To: vehicle engineering
From: engineering manager
Subject: kick-off, small deep-sea ROV for plankton survey

Our marine biology group follows plankton and jellyfish in mid-water and films them alive. Nets destroy the animals, and the large ROVs need a ship we rarely get. We want a small battery-powered ROV that our own workshop can build, repair and run from a modest boat. We will build one a year.

What it must do:
- Dive to 1,000 m for 5 hours, at a mean draw of 400 W.
- Cruise at 1.5 knots, and move in any direction without turning, so that an animal stays in view.
- Light and film animals about 1 m ahead of the main camera, with red light alone when wanted.
- Carry our HD camera (body 80 x 82 x 135 mm, lens 76 mm across and 95 mm long, 1.9 kg) and our water probe (100 mm across, 470 mm long, 4.6 kg).
- Under water, talk to the boat only through expendable 0.9 mm optical fibre, with 2,000 m usable per dive and never more than 8 N of pull in it.
- Float 5 to 20 N light, and come up by itself if power or link is lost.

Limits:
- Rigid parts within 2.6 m long, 1.0 m wide and 1.1 m high; at most 225 kg in air.
- Lifted on one crane hook, with 2 g of snatch.
- A knock of 500 N against the boat's side must not disable the propulsion.
- Seawater, salt spray and hot sun on deck.
- Charging and fresh fibre between dives, without opening any dry housing.

We have a general machine shop with welding, sheet work, printing, plastics forming and electronics benches. Outside firms cover casting, moulding, gear cutting, coatings and subsea components.

# The design

**What 1,000 m and a thin fibre ask for**

At 1,000 m the sea presses with 1,025 x 9.81 x 1,000 = 10.1 MPa. Everything that can live in oil or water should, and only what must stay dry gets a thick wall.

One large pressure hull is the first alternative. At 400 mm diameter, a 36 mm cap that suits a 170 mm tube grows to about 85 mm and 29 kg per end, and every repair opens the one seal that protects everything. I choose a flooded fairing over an aluminium frame, with three dry tubes of 170 mm.

The fibre decides the second point. If the boat alone paid it out, the vehicle would drag it. 1,000 m of 0.9 mm fibre is 0.9 m² side-on, and at 0.5 m/s that makes 0.5 x 1,025 x 0.25 x 1.2 x 0.9 = 138 N, against 8 N allowed. So the pack rides in the vehicle and leaves its fibre standing still in the water, as long as the boat doesn't drift.

**Dry tubes and the window**

The HD camera on its sled takes 145 mm, so the bore is 150 mm. With a 10 mm wall, the hoop stress at the bore is 2 x 10.1 x 85² / (85² - 75²) = 91 MPa. The camera tube has a groove for the keepers that lock it into the bow bulkhead; there the wall is 8 mm and the stress 110 MPa, against about 276 MPa yield for 6061-T6. One cap design closes five of the six tube ends, so O-rings and tools are shared. The sixth holds an acrylic window 45.7 mm thick over a 90 mm aperture. The sea seats it, and a ring only retains it. One electronics tube holds power board and motor drivers, the other the computer, control board and optical link.

**Battery in oil**

400 W for 5 h is 2.0 kWh. Two 22.2 V, 50 Ah modules in series give 2.22 kWh. A dry tube round their 226 x 82 mm section needs a bore near 245 mm and a 16 mm wall, 17 kg before its caps. Pressure-tolerant cells in oil need only a milled PVC box with a 6 mm lid. It slides out to port on the keel bars, and is charged through a socket under the belly.

**Moving without turning**

Two thrusters stand outboard at 330 mm. Fixed, they would need a second pair for strong vertical thrust. I put them on one cross shaft that tilts 90° each way, so the same pair drives, dives and climbs. Bow and stern tunnels move the vehicle sideways, and a vertical tunnel lifts while the main pair drives ahead.

All five thruster motors are alike: 0.6 N m at 1,590 rpm, 100 W, with no gears. A dry pod would put 101 bar across its shaft seal. Mine are oil-filled, and a spring on a diaphragm keeps the oil at 44 N / 670 mm² = 0.66 bar over the sea. An ideal ducted disc of 152 mm needs about 83 W for 80 N, so I count on about 60 N from 100 W, and size the structure for 80 N.

The thrust line crosses the tilt axis, so thrust gives no tilting moment. A cross-flow of 1 m/s on a duct gives about 8 N at 65 mm, or 0.5 N m. The drive is rated at 10 N m, which leaves room for seals, bushes, leads and fouling. At 30°/s that is 5 W from a 40 W gearmotor. A 72-tooth acetal gear on a 24-tooth steel pinion carries 10 / 0.054 = 185 N at the teeth. At its keyway the 19.9 mm shaft sees 80 N x 165 mm / 633 mm³ = 21 MPa. The motor's brake holds the angle, and a pin in an arc slot is the hard stop.

**Paying out the fibre**

The pack is 88 mm wide, from 80 to 180 mm across. 2.3 km of fibre fills 81% of that space, which asks for careful winding. Drag of 0.1 N m gives 2.5 N at the innermost layer. About 205° of wrap through guide and bells, at a friction of 0.2, raises it to about 5 N. The bells have a 22 mm radius, so 0.125 mm glass strains by 0.0625 / 22 = 0.3%. Drum and cradle are one cassette, whose floor is a hatch in the belly.

**Floating, and coming home**

Thirteen blocks of syntactic foam weigh 38.3 kg at 0.385 kg/l. They displace 99.5 l and lift about 625 N net. Most of the foam sits high and the battery low, so the vehicle rights itself. Ballast collars on a skid set the trim. A 25 N steel weight hangs on a magnet. When power or link fails, or a leak is found, the magnet lets go, and two 12 N springs overcome its residual 20 N.

**Making one a year**

Moulds and castings can't pay at this number. Bulkheads, cheeks and deck are laser-cut 6061, drilled and tapped in a jig. Keel and ties are sawn bar, tubes and caps are turned. Ducts, fins, propellers and the drum cradle are printed in nylon, because their curves would take long milling. Arms, skids and rack are welded tube. The fairing is the exception: six ABS panels, vacuum-formed over raised tools. Flanks that lean 3° from the seam let five of them release, the nose cap widens aft and slips off its tool forward, and the middle belly is split so that each half passes its skid.

**Leads and order of work**

48 V goes to six motor drivers and three lamp circuits, each fused, so the red lamps can burn alone. Outside leads enter the tubes through subsea connectors. The main thrusters have a slack loop at the tilt shaft.

Thrusters, tilt drive and housings are closed on the bench. Then come keel and forward frame, camera, tubes, tilt drive, tail, deck, foam, skids, battery and fairing. The outboard gear follows, and the cassette goes in last. Reaching an electronics housing is slow: a main thruster and its guard, the drop weight or the ballast collars, a belly half, the eye bolts and mast stays, the middle top panel, its foam, a rail and a strap come off first. I accept that to keep daily work outside.

**Check against the brief**

- Depth: tube walls met by calculation, 110 MPa at worst; caps, window and the complete housings to be tested under pressure.
- Endurance: to be tested cold. A new pack at its rated capacity lasts 2.22 kWh / 400 W = 5.5 h. Five hours use 90% of it, so an aged or very cold one will fall short. I have its capacity measured at the temperature of a deep dive, before release and then once a year. Modules that together give less than 2.0 kWh there are replaced, new ones by a larger type.
- Speed: to be tested. At 0.77 m/s, 0.3 m² and a drag coefficient of 0.8 give 73 N, against about 120 N of standing thrust that falls with speed.
- Any direction without turning: provided for; control to be tested.
- Light 1 m ahead: to be tested. The arm lamps dip 2° and cross about 1.1 m ahead of the port, within 10 mm of the lens axis; at a dip of 28° they would cross 0.4 m below it. The probe blocks the main camera's view from about 18° below the axis, and to port the oxygen sensor on top of it from about 13°. Red alone: met.
- Camera and probe: met, both have seats to their sizes: 145 mm of camera and sled in a 150 mm bore, and saddles of 100.2 mm for the 100 mm probe.
- Fibre: 2.3 km by volume and about 5 N at the vehicle by estimate; both to be tested. At the boat's end 8 N isn't shown: a drift of 0.5 m/s would drag 1,000 m of fibre with the same 138 N. The boat needs a pack of its own, which isn't in the model yet and must be worked out before release.
- Buoyancy: about 13 N light by estimate; to be tested in seawater, as is the ascent.
- Size: met, 2.30 x 0.90 x 0.96 m with rack, guards and mast, within 2.6 x 1.0 x 1.1 m.
- Mass: met, 200 kg against 225 kg.
- Lift: missed so far. The beam sees 2,000 N x 165 mm / 2,792 mm³ = 118 MPa, but the deck's share is not proven, and the flooded hull must drain as it rises. Before release the beam, the deck and their screws must be worked out for 2 g with the trapped water aboard, and the proof load set to that force. The model has no lifting gear sized for that load yet.
- Knock of 500 N: met by calculation. At the guard's aft end the fin spar of 316 takes 500 x 190 / 597 = 159 MPa and holds, as it yields at about 205 MPa. At mid-span the guard sees 144 to 288 MPa, depending on how stiffly its ends are held. There 316 could stay bent towards the duct, so the guard is a 20 x 2 mm tube of duplex steel 2205, with about 450 MPa yield. It springs back from 500 x 1,070³ / (48 x 200,000 x 4,637) = 14 mm at mid-span, and from less beside the duct, which stands 15 mm away.
- Salt and sun: coatings, anodes and room for the window to grow are provided; life to be tested.
- Charging and fresh fibre: met. The socket is outside, and the cassette comes out on four screws and one plug.

design.py (build123d, millimetres) builds the pieces and their assembly, and ends with product, the parts list, where each made piece names the folder of its shop programs. Its other words: bodies: what moves as one, the first standing still; joins: how the copies of a body hold; joints: a tree, each at 0 in the pose drawn; holds_by: the pair that keeps a setting, or hand, or load; loose: taken away before the rest moves; couples: gears, screws, belts and cables; cables: drawn only; order: each copy with the way it comes from, and how far; show: about six seconds of the product at work; yearly: how many are made in a year; spec: the ratings, loads, sizes and flows of such a product; drives: what moves each axis; balances: it walks, flies, swims or balances. Part 1 of 6:

FILE: design.py
"""The nose points to -y, port is +x."""
import math
from functools import cache

from build123d import *


X, Y, Z = Vector(1, 0, 0), Vector(0, 1, 0), Vector(0, 0, 1)
SIDES = (1, -1)  # port, starboard

# y, half width, bottom, top, shoulder radius, bilge radius
HULL = [(130, 196, 55, 538, 112, 105), (300, 203, 51, 545, 120, 105), (600, 206, 51, 545, 130, 100), (900, 201, 57, 531, 130, 100),
        (1200, 182, 102, 501, 120, 100), (1500, 154, 178, 467, 100, 88), (1800, 128, 238, 436, 80, 70), (1955, 115, 257, 422, 70, 60)]
NOSE_R, TAIL_R = 95, 55
NOSE_Y, TAIL_Y = HULL[0][0] - NOSE_R, HULL[-1][0] + TAIL_R
WALL, LEAN = 3.4, 3  # the flanks lean in from the seam
SEAM_Z, NOSE_SEAM, MID_SEAM, SEAM_GAP = 320, 172, 1170, 1  # the mid belly is in two halves that come off over the skids
VENT_D, VENTS, SHOULDER_VENT = 24, (58, 194), (162, 138, 505)
EYE_WELL_D = 66

# ---- Frame
PLATE, BAR = 10, 20
BOW_Y, CAMERA_WALL_Y, TUBE_WALL_Y, CRADLE_Y, WAIST_Y, STERN_Y = 150, 400, 750, 1000, 1250, 1790  # front faces of the bulkheads
DECK_Z, DECK_T, DECK_ENDS = 385, 6, (167, 1960)
DECK_TOP = DECK_Z + DECK_T
KEEL_X, KEEL_Z, KEEL_ENDS = 75, 77, (140, 1020)
KEEL_TOP = KEEL_Z + BAR
TIE_L = CAMERA_WALL_Y - BOW_Y - PLATE
BOW_TIE, WAIST_TIE = (45, DECK_Z - BAR / 2), (115, 185)
CHEEK_X, CHEEK_BOTTOM, CHEEK_FORE_Z, CHEEK_AFT_Z, CHEEK_DECK_Y = 155, 210, (222, 284), (222, 368), (600, 700)  # the battery passes under cheeks and tube bulkhead
TAIL_CHEEK_X, TAIL_FORE_Z, TAIL_AFT_Z, TAIL_DECK_Y, TAIL_CHEEK_EDGE = 85, (215, 350), (278, 356), (1330, 1595), ((1400, 178), (1700, 238))
STRAP_Y, STRAP_FOOT, STRAP_SCREWS = CRADLE_Y + PLATE, (128, 178), ((141, 195), (168, 195))  # the straps stand on the cradle's aft face
DECK_SCREW_X = {CAMERA_WALL_Y: 110, TUBE_WALL_Y: 87, STRAP_Y: 150, WAIST_Y: 120, STERN_Y: 45}
PANEL_SCREW_Z, NOSE_SCREW_Z, BILGE_SCREW_Z = (SEAM_Z + 33, SEAM_Z - 33), (405, 220), 175
SHELF_ENDS, SHELF_SCREW_Y = (172, 392), (195, 375)
EYES = ((590, 484), (835, 538))  # y and top of the two lifting posts, which a bridle joins over the centre of mass
POST_D, BEAM_W, BEAM_H, BEAM_SCREW_X = 30, 40, 25, 11
BEAM_ENDS, BEAM_TOP = (EYES[0][0] - BEAM_W / 2, EYES[1][0] + BEAM_W / 2), DECK_TOP + BEAM_H
FOAM_INSET, FOAM_SEAT, WASHER_T = 5.5, 42, 1.6
FOAM_TOPS = {"Fore foam": (168, 705, ((100, 250), (-100, 568))), "Mid foam": (709, 1078, ((-100, 790), (100, 984))), "Aft foam": (1082, 1760, ((120, 1135), (-55, 1400)))}
BOW_FOAM_SCREWS, DRUM_FOAM_SCREWS, STERN_FOAM_SCREWS = ((135, 205), (135, 350)), ((50, 1290), (-50, 1360)), ((40, 1875), (40, 1930))
FLANK_FOAM_SCREWS, NOSE_FOAM_SCREW, BELLY_SCREW_Y, BELLY_SEAT_Z = ((122, 1310), (115, 1500)), (148, 405), (540, 780), 66
TRIM_PLATE, TRIM_T, TRIM_SCREW = (60, 260, 368), 12, (48, 313)  # half width, bottom, top

# ---- Pressure housings: one cap closes all of them
HOUSING_D, HOUSING_BORE, SEAT_D = 170, 150, 151
CAP_FLANGE, CAP_PLUG, CAP_SCREW_PCD, CAP_MOUNT_PCD = 16, 20, 160, 128
CORD, CORD_GROOVE, CAP_RING, WINDOW_RING = 3.53, 4.8, 142.47, 120.24  # O-rings AS568-255 and -248, squeezed 22 to 24%
ROOT_D, LEAD_IN_D, LEAD_IN_L = 145.6, 154, 4  # a cap's ring is stretched 2% and measures 152.7 outside
ANODISED = 0.08  # what the hard coat on both faces takes from a fit
PORT_R, PORT_ANGLES, PORT_THREAD, PORT_PITCH, PORT_L = 35, (30, 90, 150, 210, 270, 330), 12.7, 1.27, 12  # 1/2-20 UNF connector ports
SOCKET_L, PLUG_L, LOCK_D, LOCK_PITCH, LOCK_L = 24, 50, 16, 1.5, 12  # a connector without and with its plug, and the thread of the locking sleeve
TRAY_SCREW_X, CAP_WINDOW_D = 48, 104
CAMERA_Z, CAMERA_L = 246, 390
KEEPER_T, KEEPER_ANGLES, KEEPER_R, KEEPER_PITCH, KEEPER_ROOT = 6, (35, 145), 97, 32, 166  # lock the camera housing in the bow bulkhead
KEEPER_PLAY = 0.7  # on each flank of the groove, for the frame's stock plates and sawn bars
RING_T, RING_BORE, RING_PCD = 12, 104, 146
PORT_FLANGE, WINDOW_D, WINDOW_SEAT, APERTURE = 50, 122, 46, 90
WINDOW_PLAY, WINDOW_FLOAT = 0.2, 0.3  # room for the acrylic to grow in its bore and under the ring, which only retains it; the sea seats it
WINDOW_T = WINDOW_SEAT - WINDOW_FLOAT
CAMERA_TUBE_L = CAMERA_L - RING_T - PORT_FLANGE - CAP_FLANGE
TUBE_X, TUBE_Z, TUBE_L = 87, 298, 268  # the two electronics tubes
TRAY_T, TRAY_W, TRAY_L, TRAY_RISE = 2, 114, 219, 13
TRAY_RING_T, TRAY_RING_X, TRAY_RING_HORN, RING_PLAY = 8, 51, 42, 0.6  # a ring carries each tray's free end in the tube's bore
TRAY_PLUG_X, TRAY_PLUG_Y, TRAY_PLUG_L, TRAY_PLUG_PITCH = 36, 199, 26, 26  # where the aft caps' leads part from the trays
SLED_T, SLED_L, SLED_RISE, SLED_TIP, SLED_RING_T, SLED_RING_Y, SLED_RING_PITCH = 4, 216, 45, 80, 12, 208, 60
BOARD_W, BOARD_L, BOARD_T, BOARD_Y, STANDOFF_H = 100, 140, 1.6, 92, 8
CONTROL_BOARD_HOLES = [(x * (BOARD_W / 2 - 5), y * (BOARD_L / 2 - 5)) for x in SIDES for y in SIDES]
POWER_BOARD_HOLES = [*CONTROL_BOARD_HOLES, *((x * (BOARD_W / 2 - 5), y * 12) for x in SIDES for y in SIDES)]  # four more between the terminals
DRIVERS = [(x * 29, y) for y in (62, 122, 182) for x in SIDES]
CARDS, SMALL_MODULE_Y, MODULE_PITCH, SLED_SCREW_Y = (62, 140), 192, 20, (100, 160)

# ---- Nose fittings
FLOOD_LAMP, STEREO_CAMERA, PILOT_CAMERA_Z, DEPTH_GAUGE_Z, UNIT_PITCH = (108, 452), (115, 368), 453, 365, 28
JUNCTION_Z, JUNCTION_PITCH, TRUNK, NOSE_INLET_Y = 117, 100, (105, 232), 117
BOX_W, BOX_H, BOX_D, GLAND_PITCH, GLAND_ROWS = 124, 64, 50, 21, (114, 136)  # the junction box; a socket spanner goes on each gland
LOG_Y, LOG_D, LOG_PCD, WEIGHT_Y, WEIGHT_D, WEIGHT_H, MAGNET_D, MAGNET_PCD = 232, 88, 104, 342, 100, 45, 56, 72
EJECTOR_D, EJECTOR_WIRE, EJECTOR_TURNS, EJECTOR_L, EJECTOR_PITCH = 8, 0.8, 10, 18, 36  # two springs push the weight off the magnet
SAFETY_D, SAFETY_L, SAFETY_X, SAFETY_Z = 6, 260, 175, 87  # the pin through keel bars and weight, on the port side
SAFETY_HOLE, PLUNGER_D, PLUNGER_L, LIFTER_NOSE = 7, 8, 16, 0.7  # two ball plungers in the keel lift the pin, and with it the weight, against the magnet's poles
ANODES = ((135, 150), (135, 250))  # on the bow and waist bulkheads

# ---- Battery: a drawer that slides out to port on the keel bars
BATTERY_W, BATTERY_L, BATTERY_H, BATTERY_Y = 260, 510, 100, 695
BATTERY_SIDE, BATTERY_END, BATTERY_FLOOR, BATTERY_CORNER = 14, 18, 8, 10
LID_T, GASKET_T, GASKET_SET, LID_PITCH = 6, 1.5, 1.25, 60
BATTERY_PORTS, BATTERY_PORT_Z, MODULE_L = (90, 55, 20, -20, -55, -90), 65, 205  # main lead, switch and charging lead, oil hose, vent hose, relief valve, fill plug
LID_SCREWS = [(x * (BATTERY_W - BATTERY_SIDE) / 2, k * LID_PITCH) for x in SIDES for k in range(-4, 5)] + [(k * LID_PITCH, y * (BATTERY_L - BATTERY_END) / 2) for k in (-1, 0, 1) for y in SIDES]
GUIDE_BAR_Y, GUIDE_BAR_L = BATTERY_L / 2 + 0.5 + BAR / 2, BATTERY_W + 1  # guide bars before and behind the case, and a flat retainer along each side
RETAINER_X, RETAINER_T, RETAINER_H, RETAINER_FOAM = {1: BATTERY_W / 2, -1: BATTERY_W / 2 - GUIDE_BAR_L}, 4, 30, (150, 20)
CASE_FIXING_Y, SIDE_FOAM_L = (BATTERY_L - BATTERY_END) / 2, 472
COMPENSATOR, COMPENSATOR_PITCH, COMPENSATOR_RISE, COMPENSATOR_D, COMPENSATOR_L, SWITCH = (-50, 160), 50, 38, 64, 100, (158, 150)
CHARGE_Y, SPACER_L = 1215, 25  # charging socket and bleed valve hang under the tie bars, and stand out of the belly
CHARGE_Z = WAIST_TIE[1] - BAR / 2 - SPACER_L

# ---- Thruster: z runs along the shaft to the propeller, 0 at the housing's mouth
POD_D, POD_L, STATOR_SEAT, STATOR_L, OIL_BORE = 54, 114, 46, 48, 35
SPIGOT_L, CONE_L, WEB_Z, WEB_T, WEB_BORE = 15, 24, -68, 10, 18
MOUTH_D, MOUTH_L, MOUTH_RAMP, SPIGOT_RING = 48, 7, 2.5, 42  # the O-ring passes the screw holes in the wide mouth without touching them
SHAFT_D, SHAFT_MID_D, SHAFT_END, BEARING_D, BEARING_W, SEAL_W = 10, 12, 46, 22, 6, 7  # 6900 bearings
BEARING_SEAT, END_FLOAT = BEARING_D - 0.01, 0.2  # M7; the journals are k5, drawn at their nominal size
SPRING_D, SPRING_WIRE, SPRING_TURNS, PISTON_T, SPRING_SEAT = 20, 1.6, 7, 3, 27  # 34 to 55 N on 670 mm2 keep the oil 0.5 to 0.8 bar over the sea
DOME_L, DOME_BORE_L, DOME_PCD, DOME_SEAT, DOME_ANGLES, RIM_D, RIM_T, RIM_SET = 36, 20, 47, 18, (60, 180, 300), 41, 1.5, 1.2
CONE_SCREW_Z, CONE_ANGLES, SLEEVE_SCREW_Z, SLEEVE_ANGLES = -5, (90, 210, 330), -73, (30, 150, 270)
GLAND_BACK, GLAND_FLAT, GLAND_L, POD_PLUG_L, WIRE_R = 20, 25, 18, 36, 15
POD_ANODE_D, POD_ANODE_W, POD_ANODE_Z = 66, 8, 1 - POD_L
SLEEVE_D, SLEEVE_ENDS, VANE_ANGLES, VANE_SCREW_Z, VANE_MID = 62, (-80, -14), (90, 210, 330), (-52, -28), -40
PIN_Z, HUB_Z, BLADE_Z, PITCH, MAIN_PROP_D, SMALL_PROP_D = 29, 25.5, 39, 80, 148, 118
DUCT_D, DUCT_BORE, DUCT_ENDS, PYLON_Z, PYLON_D, PYLON_L, PYLON_BOLT = 170, 152, (-12, 68), -37, 36, 75, 55
THRUSTER_X, POD_MID = 330, -35
TUNNEL_D, TUNNEL_WALL, BOW_TUNNEL_Y, BOW_TUNNEL_L, STERN_TUNNEL_Y, STERN_TUNNEL_L = 130, 4, 510, 390, 1700, 224
WELL_D, WELL_POD_Z, WELL_ENDS, WELL_SLOPES = 160, 345, (104, 495), (12, -6)  # the vertical tunnel
WELL_Y = WAIST_Y - WELL_D / 2
DRIVE_COMPENSATOR, HOSE_D, HOSE_WAY_Z, ELBOW_RISE, ELBOW_REACH = (128, 250), 4, 232, 8, 14  # feeds the four hidden drives, and is filled through the port flank
HOSE_ANGLES, HOSE_HOLE_D = {TUNNEL_D: 236, WELL_D: 35}, 10  # where a hose leaves its tunnel
FILLER_Y = WAIST_Y - COMPENSATOR_RISE

# ---- Tilt drive
TILT_Y, TILT_D, TILT_L, TILT_RANGE, TILT_STOP, STOP_R = 635, 20, 590, 90, 95, 38
MODULE, GEAR_TEETH, PINION_TEETH, GEAR_W, GEAR_HUB, BACKLASH = 1.5, 72, 24, 14, 26, 0.1
JOURNAL_D = TILT_D - 0.1  # the shaft and the drum's stubs run in acetal
GEAR_X = CHEEK_X + PLATE / 2 + 3.2
ACTUATOR_Z = SEAM_Z - MODULE * (GEAR_TEETH + PINION_TEETH) / 2
BUSH_D, KEY_W, KEY_L, KEY_DEPTH, HUB_KEYWAY, COLLAR_D, COLLAR_L = 25, 6, 22, 3.5, 12.8, 40, 18  # DIN 6885 key
CAN_L, FLANGE_D, FLANGE_T, FLANGE_PCD, PILOT_D, GEARHEAD_PCD, OUTPUT_D = 160, 76, 8, 64, 30, 38, 8

# ---- Fibre drum: a cassette whose floor is a hatch in the belly
DRUM_Y, DRUM_Z, DRUM_D, PACK_D, DRUM_W, CORE_D, DRUM_FLANGE_T, DRUM_HUB_D, DRUM_PCD, CUSHION = 1480, 287, 200, 180, 88, 70, 5, 36, 54, 5
HATCH_X, HATCH_ENDS, HATCH_R, HATCH_SCREW_Y, HATCH_GRIP = 95, (1372, 1660), 40, (1420, 1610), 8
UPRIGHT_X, UPRIGHT_T, UPRIGHT_ENDS, UPRIGHT_TOP, RIB_END = 55, 13, (1428, 1509), DRUM_Z + 15, (1615, 222)
CROSS_RIB_T, CROSS_RIBS, LIMBER_D = 8, ((1432, 192), (1570, 222)), 10  # y and top of two ribs that brace the uprights against the plunger; each has a drain
STUB_D, STUB_L, STUB_NECK, STUB_BORE, STUB_FLANGE, STUB_PITCH = 20, 30, 24, 16, 50, 38
DRUM_FLOAT = {1: 0.8, -1: 0.2}  # the core runs between the shoulders of the two stubs, and lies on the starboard one
COUPLING_D, COUPLING_FLAT, COUPLING_X, ROTOR_L, STATOR_TAIL, MOUNT_L, MOUNT_GRIP = 12, 5, -21, 18, 37, 12, 0.4  # the rotary joint: its rotor is clamped in the core, its stator floats in a rubber bush
LINK_PLUG, LINK_LUG_T, LINK_NUT_T = (-67, 1406, 212), 5, 5  # the latched optical connector on the cassette
DRAG_R = 40  # one plunger of 8 N holds the core on its shoulder and gives 0.1 N m: 1 to 2.5 N in the fibre at the pack, and 5 N at most behind both bells
GUIDE_D, GUIDE_WALL, GUIDE_Y, GUIDE_START, GUIDE_Z, GUIDE_BEND = 10, 1, 1850, 1640, DECK_TOP + 14, 30
FUNNEL_D, FUNNEL_SEAT, THROAT_D, THROAT_Z, BELL_R, BELL_LIP = 18, 12, 7, 19, 22, 3  # the throat is narrower than the guide, and the bell bends the glass by 0.3% at most
HOLDER_Y, FUNNEL_HOLDER_PITCH = (GUIDE_START + 4, 1808), 34

# ---- Arms, rack and skids
ARM_D, ARM_WALL, ARM_X, ARM_TIP, CROSS_L, CROSS_SCREW_X = 25, 3, 312, -190, 670, 130
YOKE_T, YOKE_H, YOKE_PITCH = 15, 31, 40  # hold the cross tube to the camera bulkhead
CROSS_Y = CAMERA_WALL_Y + PLATE + ARM_D / 2
CLAMP_W, CLAMP_L, CLAMP_Y, CLAMP_ENDS, CLAMP_SCREW, CLAMP_SLIT = 32, 50, -160, (-60, 30), (13, 21), 2
CRANK_BOLT, LAMP_PIVOT, CLAMP_STEP = (13, -29), (-8, -48), -17  # from the arm's axis, along it and down
LAMP_D, LAMP_REACH, LAMP_TOE, LAMP_DIP = 52, 50, 15, 2  # the beams cross on the main camera's axis
CRANK_T, CRANK_FOOT, CRANK_FRONT, CRANK_BACK = 20, 19, [(-222, 302), (-275, 245), (-291, 160)], [(-253, 160), (-241, 228), (-205, 260)]
SKID_D, SKID_WALL, SKID_X, SKID_Z, SKID_ENDS, SKID_CROSS_Y = 22, 3, 220, 22, (-20, 1060), (460, 900)
CROSS_W, CROSS_H, CROSS_WALL, CROSS_R, OUTER_FOOT_X, SKID_SPACER_D = 40, 20, 3, 1, 188, 30  # box section, 97 MPa at its bolt holes when the vehicle is set down on the skids at 2 g
BALLAST_D, BALLAST_L, BALLAST_SCREW, BALLAST_GAP = 42, 60, (5, 16), 1  # collars of 4 N each: added for buoyancy, slid along for pitch, changed over for heel
BALLAST_Y = (360, 590)  # on the starboard skid, against the drives' weight to port: so the vehicle floats level and 13 N light
RACK_Y, RACK_L, COUPLER_D, COUPLER_L, COUPLER_PITCH = -250, 684, 44, 64, 32
PROBE_D, PROBE_L, PROBE_Y, PROBE_Z, SADDLE_T, SADDLE_PITCH, SADDLE_LUG, OPTODE_X = 100, 470, -175, 113, 20, 36, 68, (80, 160)
RAIL_D, RAIL_WALL, RAIL_BEND, RAIL_SCREW_X = 20, 2, 40, (186, 97)
RAIL_SOCKET_X, RAIL_SOCKET_T, RAIL_SOCKET_H, RAIL_SOCKET_SCREW = (66, 108), 30, 60, (77, 20)  # takes the rail's aft leg, whose screw is reached through the belly
RAIL_Y = (TUBE_WALL_Y + PLATE + RAIL_D / 2, STERN_Y + PLATE + RAIL_SOCKET_T / 2)
RAIL = [(174, RAIL_Y[0]), (300, RAIL_Y[0]), (178, RAIL_Y[1]), (RAIL_SOCKET_X[0] + 2, RAIL_Y[1])]
GUARD, GUARD_BEND, GUARD_SLOPE, GUARD_BOLT_X, GUARD_SCREWS = [(255, 0), (440, 0), (440, 410), (296, 1230)], 100, 7.6, 272, (70, 160)
BRACKET_T, BRACKET_Y, BRACKET_Z, BRACKET_RISE, BRACKET_PITCH, SIDE_LAMP = 3, 670, 195, 80, 90, (30, 58)

# ---- Fins and mast
FIN_ROOT, FIN_CHORDS, FIN_THICK = (1510, 228), (270, 165), (38, 16)
SPAR_D, SPAR_WALL, SPAR_ROOT, SPAR_DROOP, SPAR_ENDS, SPAR_SCREW = 20, 3, (1518, 248), 20, (5, 128), 21  # leads a knock on the guard past the fairing into the frame
SPAR_SOCKET_W, SPAR_SOCKET_ENDS, SPAR_SOCKET_L, SPAR_SOCKET_PITCH = 30, (-25, 35), 38, (18, 40)
TAIL_FIN = [(420, 1590, 1915, 70), (480, 1640, 1912, 64), (545, 1690, 1908, 62)]  # z, leading edge, trailing edge, thickness
TAIL_FIN_SCREWS, BEACON_Y, TRANSPONDER = (1680, 1810), 1770, (-50, 1932)
RAKE, MAST_D, MAST_L, MAST_FOOT, AERIAL_FOOT, FOOT_ENDS, FOOT_SCREWS = 28, 8, 470, (1006, 530), (890, 555), (862, 1034), (925, 970)
AERIAL_WAY_Y, AERIAL_TAIL, AERIAL_LOCK, AERIAL_PLUG_L = 876, 44, (10, 1, 8), 24  # the aerial's socket stands out under the panel; thread, pitch and length of its lock
PENNANT_LUFF, PENNANT_FLY, PENNANT_T, PENNANT_TIES, TIE_REACH = (150, 450), (1675, 612), 1, (172, 300, 428), 13

# ---- Metric threads: pitch, clearance hole, hexagon key
THREADS = {3: (0.5, 3.4, 2.5), 4: (0.7, 4.5, 3), 5: (0.8, 5.5, 4), 6: (1, 6.6, 5), 8: (1.25, 9, 6), 10: (1.5, 11, 8), 12: (1.75, 13, 10)}
INSERT_L = {5: 9, 6: 12, 8: 12, 12: 12}  # heat-set inserts in the printed pieces
SUNK = 2.24  # ISO 10642 head, in diameters


# ======== Drawing aids

def aim(at, way, across=None):
    """A place at a point, with its z along a direction."""
    return Location(Plane(origin=at, z_dir=way, x_dir=across))


def toward(place, way):
    """A direction of a place, as the product sees it."""
    return (place * Pos(Vector(way))).position - place.position


def around(r, angle, z=0):
    return Vector(r * math.cos(math.radians(angle)), r * math.sin(math.radians(angle)), z)


def hole(at, along, d, depth, **more):
    return {"at": list(Vector(at)), "along": list(Vector(along).normalized()), "d": d, "depth": depth, **more}


def clear(at, along, m, through):
    return hole(at, along, THREADS[m][1], through + m / 2)


def sunk(at, along, m, through):
    return hole(at, along, THREADS[m][1], through + m / 2, countersink=round(SUNK * m, 2))


def tapped(at, along, m, engaged, pitch=None):
    """A thread that runs two pitches past the screw's tip, in a hole three pitches deeper."""
    lead = pitch or THREADS[m][0]
    return hole(at, along, round((m - lead) * 20) / 20, engaged + 5 * lead, tap=m, tap_depth=engaged + 2 * lead, **({"pitch": pitch} if pitch else {}))


def for_insert(at, along, m, engaged, **more):
    """The insert lies half a millimetre under the surface."""
    return hole(at, along, m + 1, max(engaged, INSERT_L[m]) + 1.5, insert=m, **more)


def seen_from(place, holes):
    """Holes of the product's frame in the frame of the piece at that place."""
    back = place.inverse()
    return [{**h, "at": list((back * Pos(h["at"])).position), "along": list(toward(back, h["along"]))} for h in holes]


def bores(holes):
    """The solids that holes take out: threads at their major diameter, blind ends with the drill's point."""
    out = []
    for h in holes:
        r, depth, lead = h.get("ream", h["d"]) / 2, h["depth"], 0 if "flat" in h else h["d"] / 2 / math.tan(math.radians(59))
        side = [(r, -h.get("above", 0.5))]
        if "tap" in h:
            side = [(h["tap"] / 2, -h.get("above", 0.5)), (h["tap"] / 2, h["tap_depth"]), (r, h["tap_depth"])]
        if "countersink" in h:
            side = [(h["countersink"] / 2, -0.5), (h["countersink"] / 2, 0), (r, h["countersink"] / 2 - r)]
        out.append(aim(h["at"], h["along"]) * Solid.revolve(half_face([(0, side[0][1]), *side, (r, depth), (0, depth + lead)]), 360, Axis.Z))
    return out


def half_face(points):
    """The half section through (radius, z) points; a third figure is the radius of an arc that ends there."""
    edges = []
    for a, b in zip(points, [*points[1:], points[0]]):
        p, q = Vector(a[0], 0, a[1]), Vector(b[0], 0, b[1])
        if len(b) > 2:
            bulge = math.copysign(abs(b[2]) - math.sqrt(b[2] ** 2 - (q - p).length ** 2 / 4), b[2])
            edges.append(Edge.make_three_point_arc(p, (p + q) / 2 + Y.cross(q - p).normalized() * bulge, q))
        elif (q - p).length > 1e-6:
            edges.append(Edge.make_line(p, q))
    return Face(Wire(edges))


def contour(outside, inside=(), edge=0.5, sharp=None):
    """A turned piece's outside and inside, from (diameter, z) points with z rising: as radii, the square outer corners chamfered but for those of the bore named sharp."""
    def broken(points, sign):
        points = [(p[0] / 2, *p[1:]) for p in points]
        ring = [(points[0][0] - sign, points[0][1]), *points, (points[-1][0] - sign, points[-1][1])]
        out = []
        for a, b, c in zip(ring, ring[1:], ring[2:]):
            if 2 * b[0] in (0, sharp):
                out.append(b)
            elif len(b) == len(c) == 2 and a[1] == b[1] and b[0] == c[0] and sign * (b[0] - a[0]) > 0:
                out += [(b[0] - sign * edge, b[1]), (b[0], b[1] + edge)]
            elif len(b) == 2 and b[1] == c[1] and a[0] == b[0] and sign * (b[0] - c[0]) > 0:
                out += [(b[0], b[1] - edge), (b[0] - sign * edge, b[1])]
            else:
                out.append(b)
        return out
    return broken(outside, 1), broken(inside or [(0, outside[0][1]), (0, outside[-1][1])], -1)


def half_section(shape):
    outside, inside = shape
    back = [(*a[:2], *b[2:]) for a, b in zip(inside, [*inside[1:], ()])]
    return half_face([*outside, *back[::-1]])


def stepped(start, *steps):
    """(diameter, z) points of cylinders in a row; each step is its diameter and the z at which it ends."""
    starts = [start, *(z for _, z in steps)]
    return [p for (d, z), z0 in zip(steps, starts) for p in ((d, z0), (d, z))]


def groove(z0, z1, d0, d1):
    return half_face([(d0 / 2, z0), (d1 / 2, z0), (d1 / 2, z1), (d0 / 2, z1)])


def outline(points, radius=0):
    """A flat polygon with rounded corners."""
    face = Face(Wire.make_polygon([Vector(*p) for p in points]))
    face = face if face.normal_at().Z > 0 else -face
    return face.fillet_2d(radius, face.vertices()) if radius else face


def window(x0, x1, y0, y1, radius=8):
    return outline([(x0, y0), (x1, y0), (x1, y1), (x0, y1)], radius)


def disc(x, y, d):
    return Face(Wire.make_circle(d / 2, Plane((x, y, 0))))


UP = (Align.CENTER, Align.CENTER, Align.MIN)
DOWN = (Align.CENTER, Align.CENTER, Align.MAX)


# ======== The hull's lines

@cache
def hull_bends():
    """Second derivatives of the fair curves through the hull's rows."""
    bends = [[0.0] * 5 for _ in HULL]
    for _ in range(60):
        for k in range(1, len(HULL) - 1):
            a, b, c = HULL[k - 1:k + 2]
            g, h = b[0] - a[0], c[0] - b[0]
            bends[k] = [(6 * ((c[i + 1] - b[i + 1]) / h - (b[i + 1] - a[i + 1]) / g) - g * bends[k - 1][i] - h * bends[k + 1][i]) / (2 * (g + h)) for i in range(5)]
    return bends


def hull_row(y):
    k = max([0] + [i for i, row in enumerate(HULL[:-1]) if row[0] <= y])
    a, b, p, q = HULL[k], HULL[k + 1], hull_bends()[k], hull_bends()[k + 1]
    h = b[0] - a[0]
    t = (y - a[0]) / h
    return [(1 - t) * a[i + 1] + t * b[i + 1] + h * h / 6 * (((1 - t) ** 3 - 1 + t) * p[i] + (t ** 3 - t) * q[i]) for i in range(5)]


def hull_outline(y, inset=0.0, ease=0):
    """The hull's cross-section, flat in (x, z): leaning flanks, round shoulders and bilges. ease makes the corners rounder."""
    half, bottom, top, shoulder, bilge = hull_row(y)
    cos, sin = math.cos(math.radians(LEAN)), math.sin(math.radians(LEAN))

    def corner(z, r, up):
        cz = z - up * r
        cx = half - (up * (cz - SEAM_Z) * sin + r) / cos
        return [(cx + p.X, cz + up * p.Y) for p in (around(r - inset, a) for a in (90, 45 + LEAN / 2, LEAN))]
    port = [*corner(top, shoulder + ease, 1), (half - inset / cos, SEAM_Z), *corner(bottom, bilge + ease, -1)[::-1]]
    points, edges = [Vector(x, z) for x, z in port + [(-x, z) for x, z in port[::-1]]], []
    for p in (points, points[7:] + points[:7]):
        edges += [Edge.make_three_point_arc(*p[:3]), Edge.make_line(p[2], p[3]), Edge.make_line(p[3], p[4]), Edge.make_three_point_arc(*p[4:7]), Edge.make_line(p[6], p[7])]
    return Wire(edges)


def station(y):
    return aim((0, y, 0), -Y, X)


@cache
def hull(y0, y1, inset=0.0):
    """The hull between two stations, or the room inside it."""
    a, b = max(y0, HULL[0][0]), min(y1, HULL[-1][0])
    count = max(3, round((b - a) / 70))
    body = Solid.make_loft([station(y) * hull_outline(y, inset) for y in (a + (b - a) * k / count for k in range(count + 1))])
    for rounded, y, r, way in ((y0 < a, a, NOSE_R, -1), (y1 > b, b, TAIL_R, 1)):
        if rounded:
            quarter = [around(r - inset, k * 90 / 8) for k in range(9)]
            body = body.fuse(Solid.make_loft([station(y + way * p.Y) * hull_outline(y, r - p.X) for p in quarter]))
    for up in SIDES * (y1 > b):  # the transom leans like the flanks
        body = body.split(Plane((0, TAIL_Y - inset - 2, SEAM_Z), z_dir=(0, -1, -up * math.tan(math.radians(LEAN)))))
    return body


def flank(y, z, side=1):
    """The place on the hull's flank or bilge at y and z, with its z pointing out."""
    cos, sin = math.cos(math.radians(LEAN)), math.sin(math.radians(LEAN))

    def breadth(y, z):
        half, bottom, _, _, bilge = hull_row(y)
        under = bottom + bilge - z
        if under < bilge * sin:
            return half - abs(z - SEAM_Z) * sin / cos
        return half - ((SEAM_Z - bottom - bilge) * sin + bilge) / cos + math.sqrt(bilge ** 2 - under ** 2)
    normal = Vector(side, breadth(y - 0.5, z) - breadth(y + 0.5, z), breadth(y, z - 0.5) - breadth(y, z + 0.5))
    return aim((side * breadth(y, z), y, z), normal, Z.cross(normal))


def crown(y):
    return aim((0, y, hull_row(y)[2]), (0, hull_row(y - 0.5)[2] - hull_row(y + 0.5)[2], 1), X)


def inward(place, by=0):
    """The point that far under a place, and the way in."""
    return (place * Pos(0, 0, -by)).position, toward(place, -Z)


def from_inside(place):
    """The seat of a screw or nut on the fairing's hollow side."""
    return place * Pos(0, 0, -WALL - 0.1) * Rot(180, 0, 0)


def panel_screws(y, heights=PANEL_SCREW_Z):
    return [flank(y + PLATE / 2, z, s) for z in heights for s in SIDES]


# ======== Fairing

def opening(at, along, d, depth):
    """A hole-sawn opening."""
    return hole(at, along, d, depth, flat=True)


def panel_holes(spots):
    return [clear(*inward(p, -0.5), 5, WALL + 1) for p in spots]


def side_openings(y, z, d):
    return [opening((s * 215, y, z), -s * X, d, 125) for s in SIDES]


def top_opening(x, y, d):
    return opening((x, y, hull_row(y)[2] + 20), -Z, d, 55)


def bottom_opening(x, y, d):
    return opening((x, y, hull_row(y)[1] - 25), Z, d, 60)


def bracket_place(side):
    """A side bracket's frame: y points outboard along its shelf, z up its flange."""
    spot = flank(BRACKET_Y, BRACKET_Z, side)
    return aim((spot * Pos(0, -BRACKET_RISE, 0)).position, toward(spot, Y), -toward(spot, X))


def bracket_bolts(side):
    return [bracket_place(side) * aim((k * BRACKET_PITCH / 2, BRACKET_T, BRACKET_RISE), Y) for k in SIDES]


def spar_place(side):
    """A fin spar's frame, on the outer face of a tail cheek: z runs out along the spar, x upward across it."""
    out = around(1, SPAR_DROOP)
    return aim((side * (TAIL_CHEEK_X + PLATE / 2), *SPAR_ROOT), (side * out.X, 0, -out.Y), (side * out.Y, 0, out.X))


def spar_screw(side):
    return spar_place(side) * aim((SPAR_SOCKET_ENDS[0], 0, SPAR_SCREW), -X)


def hatch_seat(y, side):
    """The place on a tail cheek's lower edge where the drum's cradle is screwed on, with its z pointing down."""
    (y0, z0), (y1, z1) = TAIL_CHEEK_EDGE
    slope = (z1 - z0) / (y1 - y0)
    return aim((side * TAIL_CHEEK_X, y, z0 + slope * (y - y0)), (0, slope, -1), X)


def hatch_outline(gap=0.0):
    return window(gap - HATCH_X, HATCH_X - gap, HATCH_ENDS[0] + gap, HATCH_ENDS[1] - gap, HATCH_R - gap)


def skid_slots(side):
    """The slots in a belly half by which it passes the skids' spacers."""
    half = SKID_SPACER_D / 2 + 2.5
    return [window(-2 * side * half, side * (KEEL_X + half), y - half, y + half, half - 2) for y in SKID_CROSS_Y]


def belly_screws(side):
    spots = [*(p for y in MID_WALLS for p in panel_screws(y, PANEL_SCREW_Z[1:])), *(p for y in BILGE_WALLS for p in panel_screws(y, [BILGE_SCREW_Z]))]
    return [p for p in spots if side * p.position.X > 0]


MID_ENDS, TAIL_ENDS = (NOSE_SEAM + SEAM_GAP, MID_SEAM), (MID_SEAM + SEAM_GAP, TAIL_Y)
MID_WALLS, BILGE_WALLS, TAIL_WALLS = (CAMERA_WALL_Y, TUBE_WALL_Y, STRAP_Y), (CAMERA_WALL_Y, CRADLE_Y), (WAIST_Y, STERN_Y)
GROMMET_D, LEAD_INLETS = 22, ((703, 298), (722, 256))  # for the main thruster's and the side lamp's leads; a plug passes the hole
MID_SEAM_HOLES = [*side_openings(CROSS_Y, SEAM_Z, ARM_D + 5), *side_openings(BOW_TUNNEL_Y, SEAM_Z, TUNNEL_D - 9), *side_openings(TILT_Y, SEAM_Z, TILT_D + 5), *side_openings(RAIL[0][1], SEAM_Z, RAIL_D + 5)]
TAIL_SEAM_HOLES = [*side_openings(STERN_TUNNEL_Y, SEAM_Z, TUNNEL_D - 9), *side_openings(RAIL[-1][1], SEAM_Z, RAIL_D + 5)]
NOSE_PORTS = [(0, CAMERA_Z, 177), (0, PILOT_CAMERA_Z, 64), (0, DEPTH_GAUGE_Z, 32), *((s * x, z, d) for (x, z), d in ((FLOOD_LAMP, 83), (STEREO_CAMERA, 60)) for s in SIDES)]
NOSE_HOLES = [*(opening((x, NOSE_Y - 2, z), Y, d, 45) for x, z, d in NOSE_PORTS),
              *(opening((s * SHOULDER_VENT[0], *SHOULDER_VENT[1:]), (-s, 0, -1), 18, 14) for s in SIDES), bottom_opening(0, NOSE_INLET_Y, 40), *panel_holes(panel_screws(BOW_Y, NOSE_SCREW_Z))]
MID_TOP_HOLES = [*MID_SEAM_HOLES, *(top_opening(s * VENTS[0], VENTS[1], VENT_D) for s in SIDES), top_opening(0, EYES[0][0], EYE_WELL_D), top_opening(0, EYES[1][0], POST_D + 5), top_opening(0, AERIAL_WAY_Y, 20),
                 top_opening(0, WELL_Y, DUCT_BORE), *panel_holes([*(p for y in MID_WALLS for p in panel_screws(y, PANEL_SCREW_Z[:1])), *map(crown, FOOT_SCREWS)])]
MID_BOTTOM_HOLES = {s: [*(h for h in [*MID_SEAM_HOLES, *(h for y, z in LEAD_INLETS for h in side_openings(y, z, GROMMET_D)), opening((SAFETY_X + 5, WEIGHT_Y, SAFETY_Z), -X, SAFETY_D + 4, 25)] if s * h["at"][0] > 0),
                        bottom_opening(0, LOG_Y, LOG_D + 7), bottom_opening(0, WEIGHT_Y, WEIGHT_D + 8), bottom_opening(0, WELL_Y, DUCT_BORE),
                        *panel_holes([*belly_screws(s), *(p * Pos(0, 0, -BRACKET_T) for p in bracket_bolts(s))])] for s in SIDES}
TAIL_TOP_HOLES = [*TAIL_SEAM_HOLES, top_opening(0, WELL_Y, DUCT_BORE), top_opening(0, GUIDE_Y, GUIDE_D + 10), top_opening(*TRANSPONDER, 48), *panel_holes([*(p for y in TAIL_WALLS for p in panel_screws(y, PANEL_SCREW_Z[:1])), *map(crown, TAIL_FIN_SCREWS)])]
STERN_LOW_Z = SEAM_Z - 14
TAIL_BOTTOM_SCREWS = [*panel_screws(WAIST_Y, PANEL_SCREW_Z[1:]), *panel_screws(STERN_Y, [STERN_LOW_Z])]
TAIL_BOTTOM_HOLES = [*TAIL_SEAM_HOLES, bottom_opening(0, WELL_Y, DUCT_BORE), *(bottom_opening(s * WAIST_TIE[0], CHARGE_Y, 36) for s in SIDES), *panel_holes(TAIL_BOTTOM_SCREWS),
                     opening((215, FILLER_Y, DRIVE_COMPENSATOR[1]), -X, 30, 60), *(bottom_opening(s * RAIL_SCREW_X[1], RAIL_Y[1], 14) for s in SIDES),
                     *(h for s in SIDES for h in (opening(*inward(spar_place(s), -65), SPAR_D + 4, 25), opening(*inward(spar_screw(s), -45), 12, 35)))]


def panel(ends, holes, up=0, side=0, windows=()):
    """up and side keep one half; windows are cut from below."""
    y0, y1 = ends
    with BuildPart() as part:
        add(hull(y0, y1))
        add(hull(y0 - 20 * (y0 > NOSE_Y), y1 + 20 * (y1 < TAIL_Y), WALL), mode=Mode.SUBTRACT)
        if up:
            split(bisect_by=Plane.XY.offset(SEAM_Z + up * SEAM_GAP / 2), keep=Keep.TOP if up > 0 else Keep.BOTTOM)
        if side:
            split(bisect_by=Plane((side * SEAM_GAP / 2, 0, 0), z_dir=side * X))
        for face in windows:
            extrude(face, SEAM_Z, dir=Z, mode=Mode.SUBTRACT)
        add(bores(holes), mode=Mode.SUBTRACT)
    return part.part


def make_nose_cap():
    return panel((NOSE_Y, NOSE_SEAM), NOSE_HOLES)


def make_mid_top_panel():
    return panel(MID_ENDS, MID_TOP_HOLES, 1)


def make_port_bottom_panel():
    return panel(MID_ENDS, MID_BOTTOM_HOLES[1], -1, 1, skid_slots(1))


def make_starboard_bottom_panel():
    return panel(MID_ENDS, MID_BOTTOM_HOLES[-1], -1, -1, skid_slots(-1))


def make_tail_top_panel():
    return panel(TAIL_ENDS, TAIL_TOP_HOLES, 1)


def make_tail_bottom_panel():
    return panel(TAIL_ENDS, TAIL_BOTTOM_HOLES, -1, windows=[hatch_outline()])


# ======== Frame: bulkheads lie flat in (x, z), their aft face on z = 0

def wall_place(y):
    return station(y + PLATE)


def wall_blank(y, under_deck=True):
    """A bulkhead's outline: it meets the fairing on the flanks and stands clear of it in the corners."""
    narrow = min((y, y + PLATE), key=lambda at: hull_row(at)[0])
    face = -Face(hull_outline(narrow, WALL + 0.15, 4))
    face = face if face.normal_at().Z > 0 else -face
    bottom, top = hull_row(narrow)[1:3]
    return face & window(-250, 250, bottom + WALL + 3, DECK_Z if under_deck else top - WALL - 3, 0)


def wall_holes(y, panel_spots, more=()):
    """Threads in a bulkhead's edge for the fairing and the deck, and above the keel bars."""
    deck = [tapped((s * DECK_SCREW_X[y], y + PLATE / 2, DECK_Z), -Z, 6, 14) for s in SIDES if y in DECK_SCREW_X]
    keel = [tapped((s * KEEL_X, y + PLATE / 2, KEEL_TOP), Z, 6, 15) for s in SIDES if y in KEEL_WALLS]
    return seen_from(wall_place(y), [*({**tapped(*inward(p, WALL), 5, 9), "above": 2} for p in panel_spots), *deck, *keel, *more])


def through_wall(y, m, points):
    return [tapped((x, y, z), Y, m, PLATE) for x, z in points]


def both(*points):
    return [(s * x, z) for x, z in points for s in SIDES]


def bolt_circle(x, z, pcd, angles=(45, 135, 225, 315)):
    return [(x + around(pcd / 2, a).X, z + around(pcd / 2, a).Y) for a in angles]


def pair(x, z, pitch):
    return [(x + s * pitch / 2, z) for s in SIDES]


def discs(d, points):
    return [disc(x, y, d) for x, y in points]


def keel_notches():
    return [window(s * KEEL_X - BAR / 2 - 0.3, s * KEEL_X + BAR / 2 + 0.3, 0, KEEL_TOP, 0) for s in SIDES]


def plate(blank, thickness, cuts, holes=()):
    with BuildPart() as part:
        with BuildSketch():
            add(blank)
            if cuts:
                add(cuts, mode=Mode.SUBTRACT)
        extrude(amount=thickness, dir=Z)
        if holes:
            add(bores(holes), mode=Mode.SUBTRACT)
    return part.part


YOKE_SCREWS = both(*((CROSS_SCREW_X, SEAM_Z + k * YOKE_PITCH / 2) for k in (-1, 0, 1)))
BEAM_SCREWS = both((BEAM_SCREW_X, TUBE_WALL_Y + PLATE / 2))
KEEL_WALLS = (BOW_Y, CAMERA_WALL_Y, CRADLE_Y)
NOSE_UNITS = [*both(FLOOD_LAMP, STEREO_CAMERA), (0, PILOT_CAMERA_Z)]
BOW_UNIT_SCREWS = [*(p for x, z in NOSE_UNITS for p in pair(x, z, UNIT_PITCH)), *pair(0, JUNCTION_Z, JUNCTION_PITCH)]
KEEPERS, KEEPER_HOLES = [station(BOW_Y) * Pos(0, CAMERA_Z) * Rot(0, 0, a) for a in KEEPER_ANGLES], [(KEEPER_R, s * KEEPER_PITCH / 2) for s in SIDES]
KEEPER_SCREWS = [tuple((keeper * Pos(spot)).position)[::2] for keeper in KEEPERS for spot in KEEPER_HOLES]
BOW_HOLES = wall_holes(BOW_Y, panel_screws(BOW_Y, NOSE_SCREW_Z), [*through_wall(BOW_Y, 6, both(ANODES[0])), *through_wall(BOW_Y, 8, [(0, DEPTH_GAUGE_Z)]), *through_wall(BOW_Y, 5, KEEPER_SCREWS)])
CAMERA_WALL_HOLES = wall_holes(CAMERA_WALL_Y, panel_screws(CAMERA_WALL_Y, (*PANEL_SCREW_Z, BILGE_SCREW_Z)), through_wall(CAMERA_WALL_Y, 6, YOKE_SCREWS))
TUBE_WALL_HOLES = wall_holes(TUBE_WALL_Y, panel_screws(TUBE_WALL_Y), [*through_wall(TUBE_WALL_Y, 6, both((RAIL_SCREW_X[0], SEAM_Z))), *(tapped((x, y, DECK_Z), -Z, 6, 14) for x, y in BEAM_SCREWS)])
CRADLE_HOLES = wall_holes(CRADLE_Y, panel_screws(CRADLE_Y, [BILGE_SCREW_Z]), through_wall(CRADLE_Y, 6, both(*STRAP_SCREWS)))
STRAP_HOLES = {s: [h for h in wall_holes(STRAP_Y, panel_screws(STRAP_Y)) if s * h["at"][0] > 0] for s in SIDES}
DRIVE_COMPENSATOR_SCREWS = [(DRIVE_COMPENSATOR[0], DRIVE_COMPENSATOR[1] + s * COMPENSATOR_PITCH / 2) for s in SIDES]
WAIST_HOLES = wall_holes(WAIST_Y, panel_screws(WAIST_Y), [*through_wall(WAIST_Y, 6, both(ANODES[1])), *(sunk((x, WAIST_Y + PLATE, z), -Y, 5, PLATE) for x, z in DRIVE_COMPENSATOR_SCREWS)])
RAIL_SOCKET_SCREWS = both(*((RAIL_SOCKET_SCREW[0], SEAM_Z + s * RAIL_SOCKET_SCREW[1]) for s in SIDES))
STERN_HOLES = wall_holes(STERN_Y, panel_screws(STERN_Y, (PANEL_SCREW_Z[0], STERN_LOW_Z)), through_wall(STERN_Y, 6, RAIL_SOCKET_SCREWS + both(TRIM_SCREW)))
CRADLE_UNIT_SCREWS = [*pair(*COMPENSATOR, COMPENSATOR_PITCH), *((SWITCH[0], SWITCH[1] + s * 10) for s in SIDES)]
WELL_SCREWS = [(0, WELL_POD_Z + z) for z in VANE_SCREW_Z]
AFT_WAY = (118, 322)  # the cables' way to the tail


def make_bow_bulkhead():
    cuts = [*keel_notches(), disc(0, CAMERA_Z, HOUSING_D + 0.8), *discs(6.6, both(BOW_TIE, NOSE_FOAM_SCREW)), *discs(5.5, BOW_UNIT_SCREWS), *discs(24, both(TRUNK)), window(-30, 30, 104, 136),
            *(window(s * 128, s * 172, 245, 330) for s in SIDES), window(-70, 70, 490, 515), window(-85, 85, 392, 434)]
    return plate(wall_blank(BOW_Y, False), PLATE, cuts, BOW_HOLES)


def make_camera_bulkhead():
    """The camera housing's rear cap stands in it on the heads of four screws, and draws out forward."""
    screws = both(BOW_TIE, *((CHEEK_X, z) for z in CHEEK_FORE_Z))
    cuts = [*keel_notches(), disc(0, CAMERA_Z, CAP_WINDOW_D), *discs(6.6, screws), *discs(10.3, bolt_circle(0, CAMERA_Z, CAP_MOUNT_PCD)), *discs(24, both(TRUNK)),
            window(-150, 150, 132, 176), *(window(s * 68, s * 116, 260, 350) for s in SIDES), window(-45, 45, 75, 115)]
    return plate(wall_blank(CAMERA_WALL_Y), PLATE, cuts, CAMERA_WALL_HOLES)


def make_camera_keeper():
    """Slides into the groove of the camera tube; its origin lies on the tube's axis."""
    half = KEEPER_PITCH / 2 + 9
    return plate(window(KEEPER_ROOT / 2 - 10, KEEPER_R + 9, -half, half, 3), KEEPER_T, [disc(0, 0, KEEPER_ROOT + 0.4), *discs(5.5, KEEPER_HOLES)])


def make_tube_bulkhead():
    """Hangs over the battery and carries the front caps of both electronics tubes."""
    screws = [*both(*((CHEEK_X, z) for z in CHEEK_AFT_Z)), *(p for s in SIDES for p in bolt_circle(s * TUBE_X, TUBE_Z, CAP_MOUNT_PCD))]
    cuts = [window(-250, 250, 0, CHEEK_BOTTOM, 0), disc(0, HOSE_WAY_Z, 14), *discs(CAP_WINDOW_D, both((TUBE_X, TUBE_Z))), *discs(6.6, screws)]
    return plate(wall_blank(TUBE_WALL_Y), PLATE, cuts, TUBE_WALL_HOLES)


def make_cradle_bulkhead():
    """The electronics tubes slide in sideways over its flat top."""
    cuts = [*keel_notches(), window(-250, 250, TUBE_Z - HOUSING_D / 2 - 0.4, 400, 0), window(2, 104, 138, 186), *discs(6.6, both(WAIST_TIE)), *discs(5.5, CRADLE_UNIT_SCREWS)]
    return plate(wall_blank(CRADLE_Y), PLATE, cuts, CRADLE_HOLES)


def tube_strap(side):
    """Closes over an electronics tube, and ties the cradle to the deck and the fairing."""
    blank = wall_blank(STRAP_Y) & window(side * STRAP_FOOT[0], side * 250, STRAP_FOOT[1], 400, 4)
    return plate(blank, PLATE, [disc(side * TUBE_X, TUBE_Z, HOUSING_D + 0.8), *discs(6.6, [(side * x, z) for x, z in STRAP_SCREWS])], STRAP_HOLES[side])


def make_port_strap():
    return tube_strap(1)


def make_starboard_strap():
    return tube_strap(-1)


def make_waist_bulkhead():
    screws = both(WAIST_TIE, *((TAIL_CHEEK_X, z) for z in TAIL_FORE_Z))
    cuts = [*discs(6.6, screws), *discs(5.5, WELL_SCREWS), *discs(36, both(AFT_WAY)), *(window(s * 18, s * 66, 150, 362) for s in SIDES)]
    return plate(wall_blank(WAIST_Y), PLATE, cuts, WAIST_HOLES)


def make_stern_bulkhead():
    cuts = [*discs(6.6, both(*((TAIL_CHEEK_X, z) for z in TAIL_AFT_Z))), window(-36, 36, 268, 352, 15)]
    return plate(wall_blank(STERN_Y), PLATE, cuts, STERN_HOLES)


def make_trim_plate():
    """Levels the vehicle once and for all; from dive to dive it is trimmed with the collars on the skids."""
    return plate(window(-TRIM_PLATE[0], *TRIM_PLATE, 10), TRIM_T, discs(6.6, both(TRIM_SCREW)))


def cheek_place(x):
    """Cheeks lie flat in (y, z)."""
    return aim((x - PLATE / 2, 0, 0), X, Y)


def cheek_holes(ends, fore, aft, deck):
    return [*(tapped((ends[0], z, PLATE / 2), X, 6, 15) for z in fore), *(tapped((ends[1], z, PLATE / 2), -X, 6, 15) for z in aft), *(tapped((y, DECK_Z, PLATE / 2), -Y, 6, 14) for y in deck)]


def tunnel_notch(y):
    return [disc(y, SEAM_Z, TUNNEL_D + 1), window(y - TUNNEL_D / 2 - 0.5, y + TUNNEL_D / 2 + 0.5, SEAM_Z, 400, 0)]


CHEEK_ENDS, TAIL_CHEEK_ENDS = (CAMERA_WALL_Y + PLATE, TUBE_WALL_Y), (WAIST_Y + PLATE, STERN_Y)

CHEEK_HOLES = [*cheek_holes(CHEEK_ENDS, CHEEK_FORE_Z, CHEEK_AFT_Z, CHEEK_DECK_Y), hole((TILT_Y, SEAM_Z, PLATE), -Z, BUSH_D - 0.25, PLATE + 4, ream=BUSH_D)]
TAIL_CHEEK_HOLES = [*cheek_holes(TAIL_CHEEK_ENDS, TAIL_FORE_Z, TAIL_AFT_Z, TAIL_DECK_Y), *seen_from(cheek_place(TAIL_CHEEK_X), [tapped(*inward(hatch_seat(y, 1)), 5, 12) for y in HATCH_SCREW_Y])]
SPAR_SOCKET_SCREWS = [p for s in SIDES for p in pair(SPAR_ROOT[0], SPAR_ROOT[1] + s * SPAR_SOCKET_PITCH[1] / 2, SPAR_SOCKET_PITCH[0])]


def make_tilt_cheek():
    """Carries the tilt shaft's bush and the actuator or encoder; the ends of the arc slot are the hard stops."""
    with BuildSketch() as slot:
        with Locations((TILT_Y, SEAM_Z)):
            SlotArc(Edge.make_three_point_arc(*(around(STOP_R, a) for a in (-TILT_STOP + 1, 0, TILT_STOP - 1))), 7.4)
    cuts = [*tunnel_notch(BOW_TUNNEL_Y), window(0, BOW_TUNNEL_Y, SEAM_Z - 22, 400, 0), *slot.faces(), disc(TILT_Y, ACTUATOR_Z, PILOT_D + 0.2), *discs(5.5, bolt_circle(TILT_Y, ACTUATOR_Z, FLANGE_PCD)),
            window(690, 738, 238, 345)]
    return plate(window(*CHEEK_ENDS, CHEEK_BOTTOM, DECK_Z, 0), PLATE, cuts, CHEEK_HOLES)


def make_tail_cheek():
    fore, aft = TAIL_CHEEK_ENDS
    blank = outline([(fore, 170), *TAIL_CHEEK_EDGE, (aft, 256), (aft, DECK_Z), (fore, DECK_Z)])
    cuts = [*tunnel_notch(STERN_TUNNEL_Y), *discs(6.6, SPAR_SOCKET_SCREWS), window(1298, 1435, 205, 350, 15), window(1455, 1525, 290, 350, 15), window(1545, 1615, 250, 350, 15)]
    return plate(blank, PLATE, cuts, TAIL_CHEEK_HOLES)


def lateral_place(y, side):
    """A tunnel thruster's frame: its pod is centred in the hull, one vane points up."""
    return aim((-side * POD_MID, y, SEAM_Z), side * X, side * Y)


BOW_POD, STERN_POD, WELL_POD = lateral_place(BOW_TUNNEL_Y, 1), lateral_place(STERN_TUNNEL_Y, -1), Pos(0, WELL_Y, WELL_POD_Z)
DECK_SCREWS = both(*((x, y + PLATE / 2) for y, x in DECK_SCREW_X.items()), (BOW_TIE[0], BOW_Y + PLATE + TIE_L / 2), *((CHEEK_X, y) for y in CHEEK_DECK_Y), *((TAIL_CHEEK_X, y) for y in TAIL_DECK_Y))
TUNNEL_SCREWS = [tuple((pod * Pos(0, 0, z)).position)[:2] for pod in (BOW_POD, STERN_POD) for z in VANE_SCREW_Z]
FUNNEL_HOLDER_SCREWS = [p for y in HOLDER_Y for p in pair(0, y, FUNNEL_HOLDER_PITCH)]
HUNG_FOAM_SCREWS = [*both(*BOW_FOAM_SCREWS, *FLANK_FOAM_SCREWS), *DRUM_FOAM_SCREWS, *STERN_FOAM_SCREWS]
DECK_HOLES = [*(sunk((x, y, DECK_T), -Z, 6, DECK_T) for x, y in DECK_SCREWS + HUNG_FOAM_SCREWS), *(sunk((x, y, DECK_T), -Z, 5, DECK_T) for x, y in TUNNEL_SCREWS),
              *(tapped((x, y, DECK_T), -Z, 6, DECK_T) for _, _, spots in FOAM_TOPS.values() for x, y in spots), *(tapped((x, y, DECK_T), -Z, 4, DECK_T) for x, y in FUNNEL_HOLDER_SCREWS)]


def make_deck():
    """The frame's top flange: bulkheads and cheeks hang under it, the foam stands on it; its windows lie over the plugs and the boards."""
    def half_width(y):
        return round(max(v.X for v in (Face(hull_outline(y, WALL + 4)) & window(-250, 250, DECK_TOP, 600, 0)).vertices()))
    port = [(half_width(y), y) for y in (DECK_ENDS[0], 400, 750, 1000, 1250, 1500, 1790, DECK_ENDS[1] - 8)] + [(60, DECK_ENDS[1])]
    cuts = [disc(0, WELL_Y, WELL_D + 8), *discs(13, [(0, y) for y, _ in EYES]), disc(*TRANSPONDER, 9), disc(0, AERIAL_WAY_Y, GROMMET_D), *discs(6.6, BEAM_SCREWS),
            window(-26, 26, 190, 375), window(-100, 100, 1030, 1072), window(-30, 30, 1285, 1400), window(-60, 60, 1430, HOLDER_Y[0] - 12, 15),
            *(window(s * x0, s * x1, y0, y1, 12) for s in SIDES for x0, x1, y0, y1 in ((45, 135, 435, 545), (35, 135, 590, 735), (30, 145, 810, 965), (36, 72, 1660, 1765)))]
    return plate(outline(port + [(-x, y) for x, y in port[::-1]]), DECK_T, cuts, DECK_HOLES)


def sawn_bar(length, holes, width=BAR, height=BAR):
    """A length of bar along y, its underside on z = 0."""
    with BuildPart() as part:
        Box(width, length, height, align=(Align.CENTER, Align.MIN, Align.MIN))
        add(bores(holes), mode=Mode.SUBTRACT)
    return part.part


KEEL_SCREW_Y, BATTERY_GUIDES = [y + PLATE / 2 for y in KEEL_WALLS], [BATTERY_Y + s * GUIDE_BAR_Y for s in SIDES]
KEEL_L = KEEL_ENDS[1] - KEEL_ENDS[0]
KEEL_HOLES = seen_from(Pos(0, KEEL_ENDS[0], 0), [*(sunk((0, y, 0), Z, 6, BAR) for y in KEEL_SCREW_Y), *(tapped((0, y, 0), Z, 6, BAR) for y in SKID_CROSS_Y + BELLY_SCREW_Y), *(tapped((0, y, BAR), -Z, 6, BAR) for y in (*SHELF_SCREW_Y, *BATTERY_GUIDES)),
                                                  hole((BAR / 2, WEIGHT_Y, SAFETY_Z - KEEL_Z), -X, SAFETY_HOLE, BAR + 3), tapped((0, WEIGHT_Y, 0), Z, PLUNGER_D, SAFETY_Z - KEEL_Z)])
TIE_HOLES = [tapped((0, 0, BAR / 2), Y, 6, 15), tapped((0, TIE_L, BAR / 2), -Y, 6, 15), *(tapped((0, y, BAR), -Z, 6, BAR) for y in (TIE_L / 2, CHARGE_Y - CRADLE_Y - PLATE))]
LOG_SCREWS, MAGNET_SCREWS = bolt_circle(0, LOG_Y, LOG_PCD), pair(0, WEIGHT_Y, MAGNET_PCD)
SHELF_HOLES = [tapped((x, y, DECK_T), -Z, 5, DECK_T) for x, y in LOG_SCREWS + MAGNET_SCREWS]


def make_keel_bar():
    return sawn_bar(KEEL_L, KEEL_HOLES)


def make_tie_bar():
    return sawn_bar(TIE_L, TIE_HOLES)


BEAM_L = BEAM_ENDS[1] - BEAM_ENDS[0]
BEAM_HOLES = seen_from(Pos(0, BEAM_ENDS[0], 0), [*(clear((0, y, BEAM_H), -Z, 12, BEAM_H) for y, _ in EYES), *(clear((x, y, BEAM_H), -Z, 6, BEAM_H) for x, y in BEAM_SCREWS)])


def make_lifting_beam():
    return sawn_bar(BEAM_L, BEAM_HOLES, BEAM_W, BEAM_H)


def make_sensor_shelf():
    cuts = [disc(0, LOG_Y, LOG_D + 1), disc(0, WEIGHT_Y, MAGNET_D + 1), *discs(6.6, both(*((KEEL_X, y) for y in SHELF_SCREW_Y)))]
    return plate(window(-KEEL_X - BAR / 2, KEEL_X + BAR / 2, *SHELF_ENDS, 5), DECK_T, cuts, SHELF_HOLES)


def turned(shape, holes=(), grooves=()):
    with BuildPart() as part:
        revolve(half_section(shape), Axis.Z)
        for ring in grooves:
            revolve(groove(*ring), Axis.Z, mode=Mode.SUBTRACT)
        if holes:
            add(bores(holes), mode=Mode.SUBTRACT)
    return part.part


def post_shape(top):
    return contour(stepped(0, (POST_D, top - BEAM_TOP)), edge=1)


def post_holes(top):
    return [tapped((0, 0, 0), Z, 12, 19), tapped((0, 0, top - BEAM_TOP), -Z, 12, 21)]


def make_fore_lifting_post():
    return turned(post_shape(EYES[0][1]), post_holes(EYES[0][1]))


def make_aft_lifting_post():
    return turned(post_shape(EYES[1][1]), post_holes(EYES[1][1]))


SHELF_TOP, MAGNET_DROP = KEEL_TOP + DECK_T, 8
WEIGHT_Z = SHELF_TOP - MAGNET_DROP - WEIGHT_H
WEIGHT = contour(stepped(0, (WEIGHT_D - 2, WEIGHT_H)), edge=2)
WEIGHT_POCKETS = [hole((0, s * EJECTOR_PITCH / 2, WEIGHT_H), -Z, EJECTOR_D + 0.5, EJECTOR_L, flat=True) for s in SIDES]
WEIGHT_HOLES = [hole((s * (WEIGHT_D / 2 - 1), 0, SAFETY_Z - WEIGHT_Z - 2), -s * X, SAFETY_D + 4, WEIGHT_D / 2) for s in SIDES]  # its roof rests on the sprung pin, so there is no gap under the poles when the magnet is switched on


def make_drop_weight():
    return turned(WEIGHT, WEIGHT_POCKETS + WEIGHT_HOLES)


# ======== Pressure housings: a cap's z points into its tube, from its outer face

PLUG_D = SEAT_D - 0.1 - ANODISED  # H8/f7 piston seal


def plug_grooves(flange):
    return [(flange + z, flange + z + CORD_GROOVE, ROOT_D, HOUSING_D) for z in (4.5, 11.5)]


def plug(flange):
    return [(HOUSING_D, 0), (HOUSING_D, flange), (PLUG_D, flange), (PLUG_D, flange + CAP_PLUG - 2), (PLUG_D - 1.5, flange + CAP_PLUG)]


def cap_screw_holes(flange):
    spots = [around(CAP_SCREW_PCD / 2, a) for a in (0, 90, 180, 270)]
    return [*(hole(p, Z, 7.6, flange - CAP_GRIP, flat=True) for p in spots), *(hole(p + Z * (flange - CAP_GRIP), Z, 4.5, CAP_GRIP + 0.5) for p in spots)]
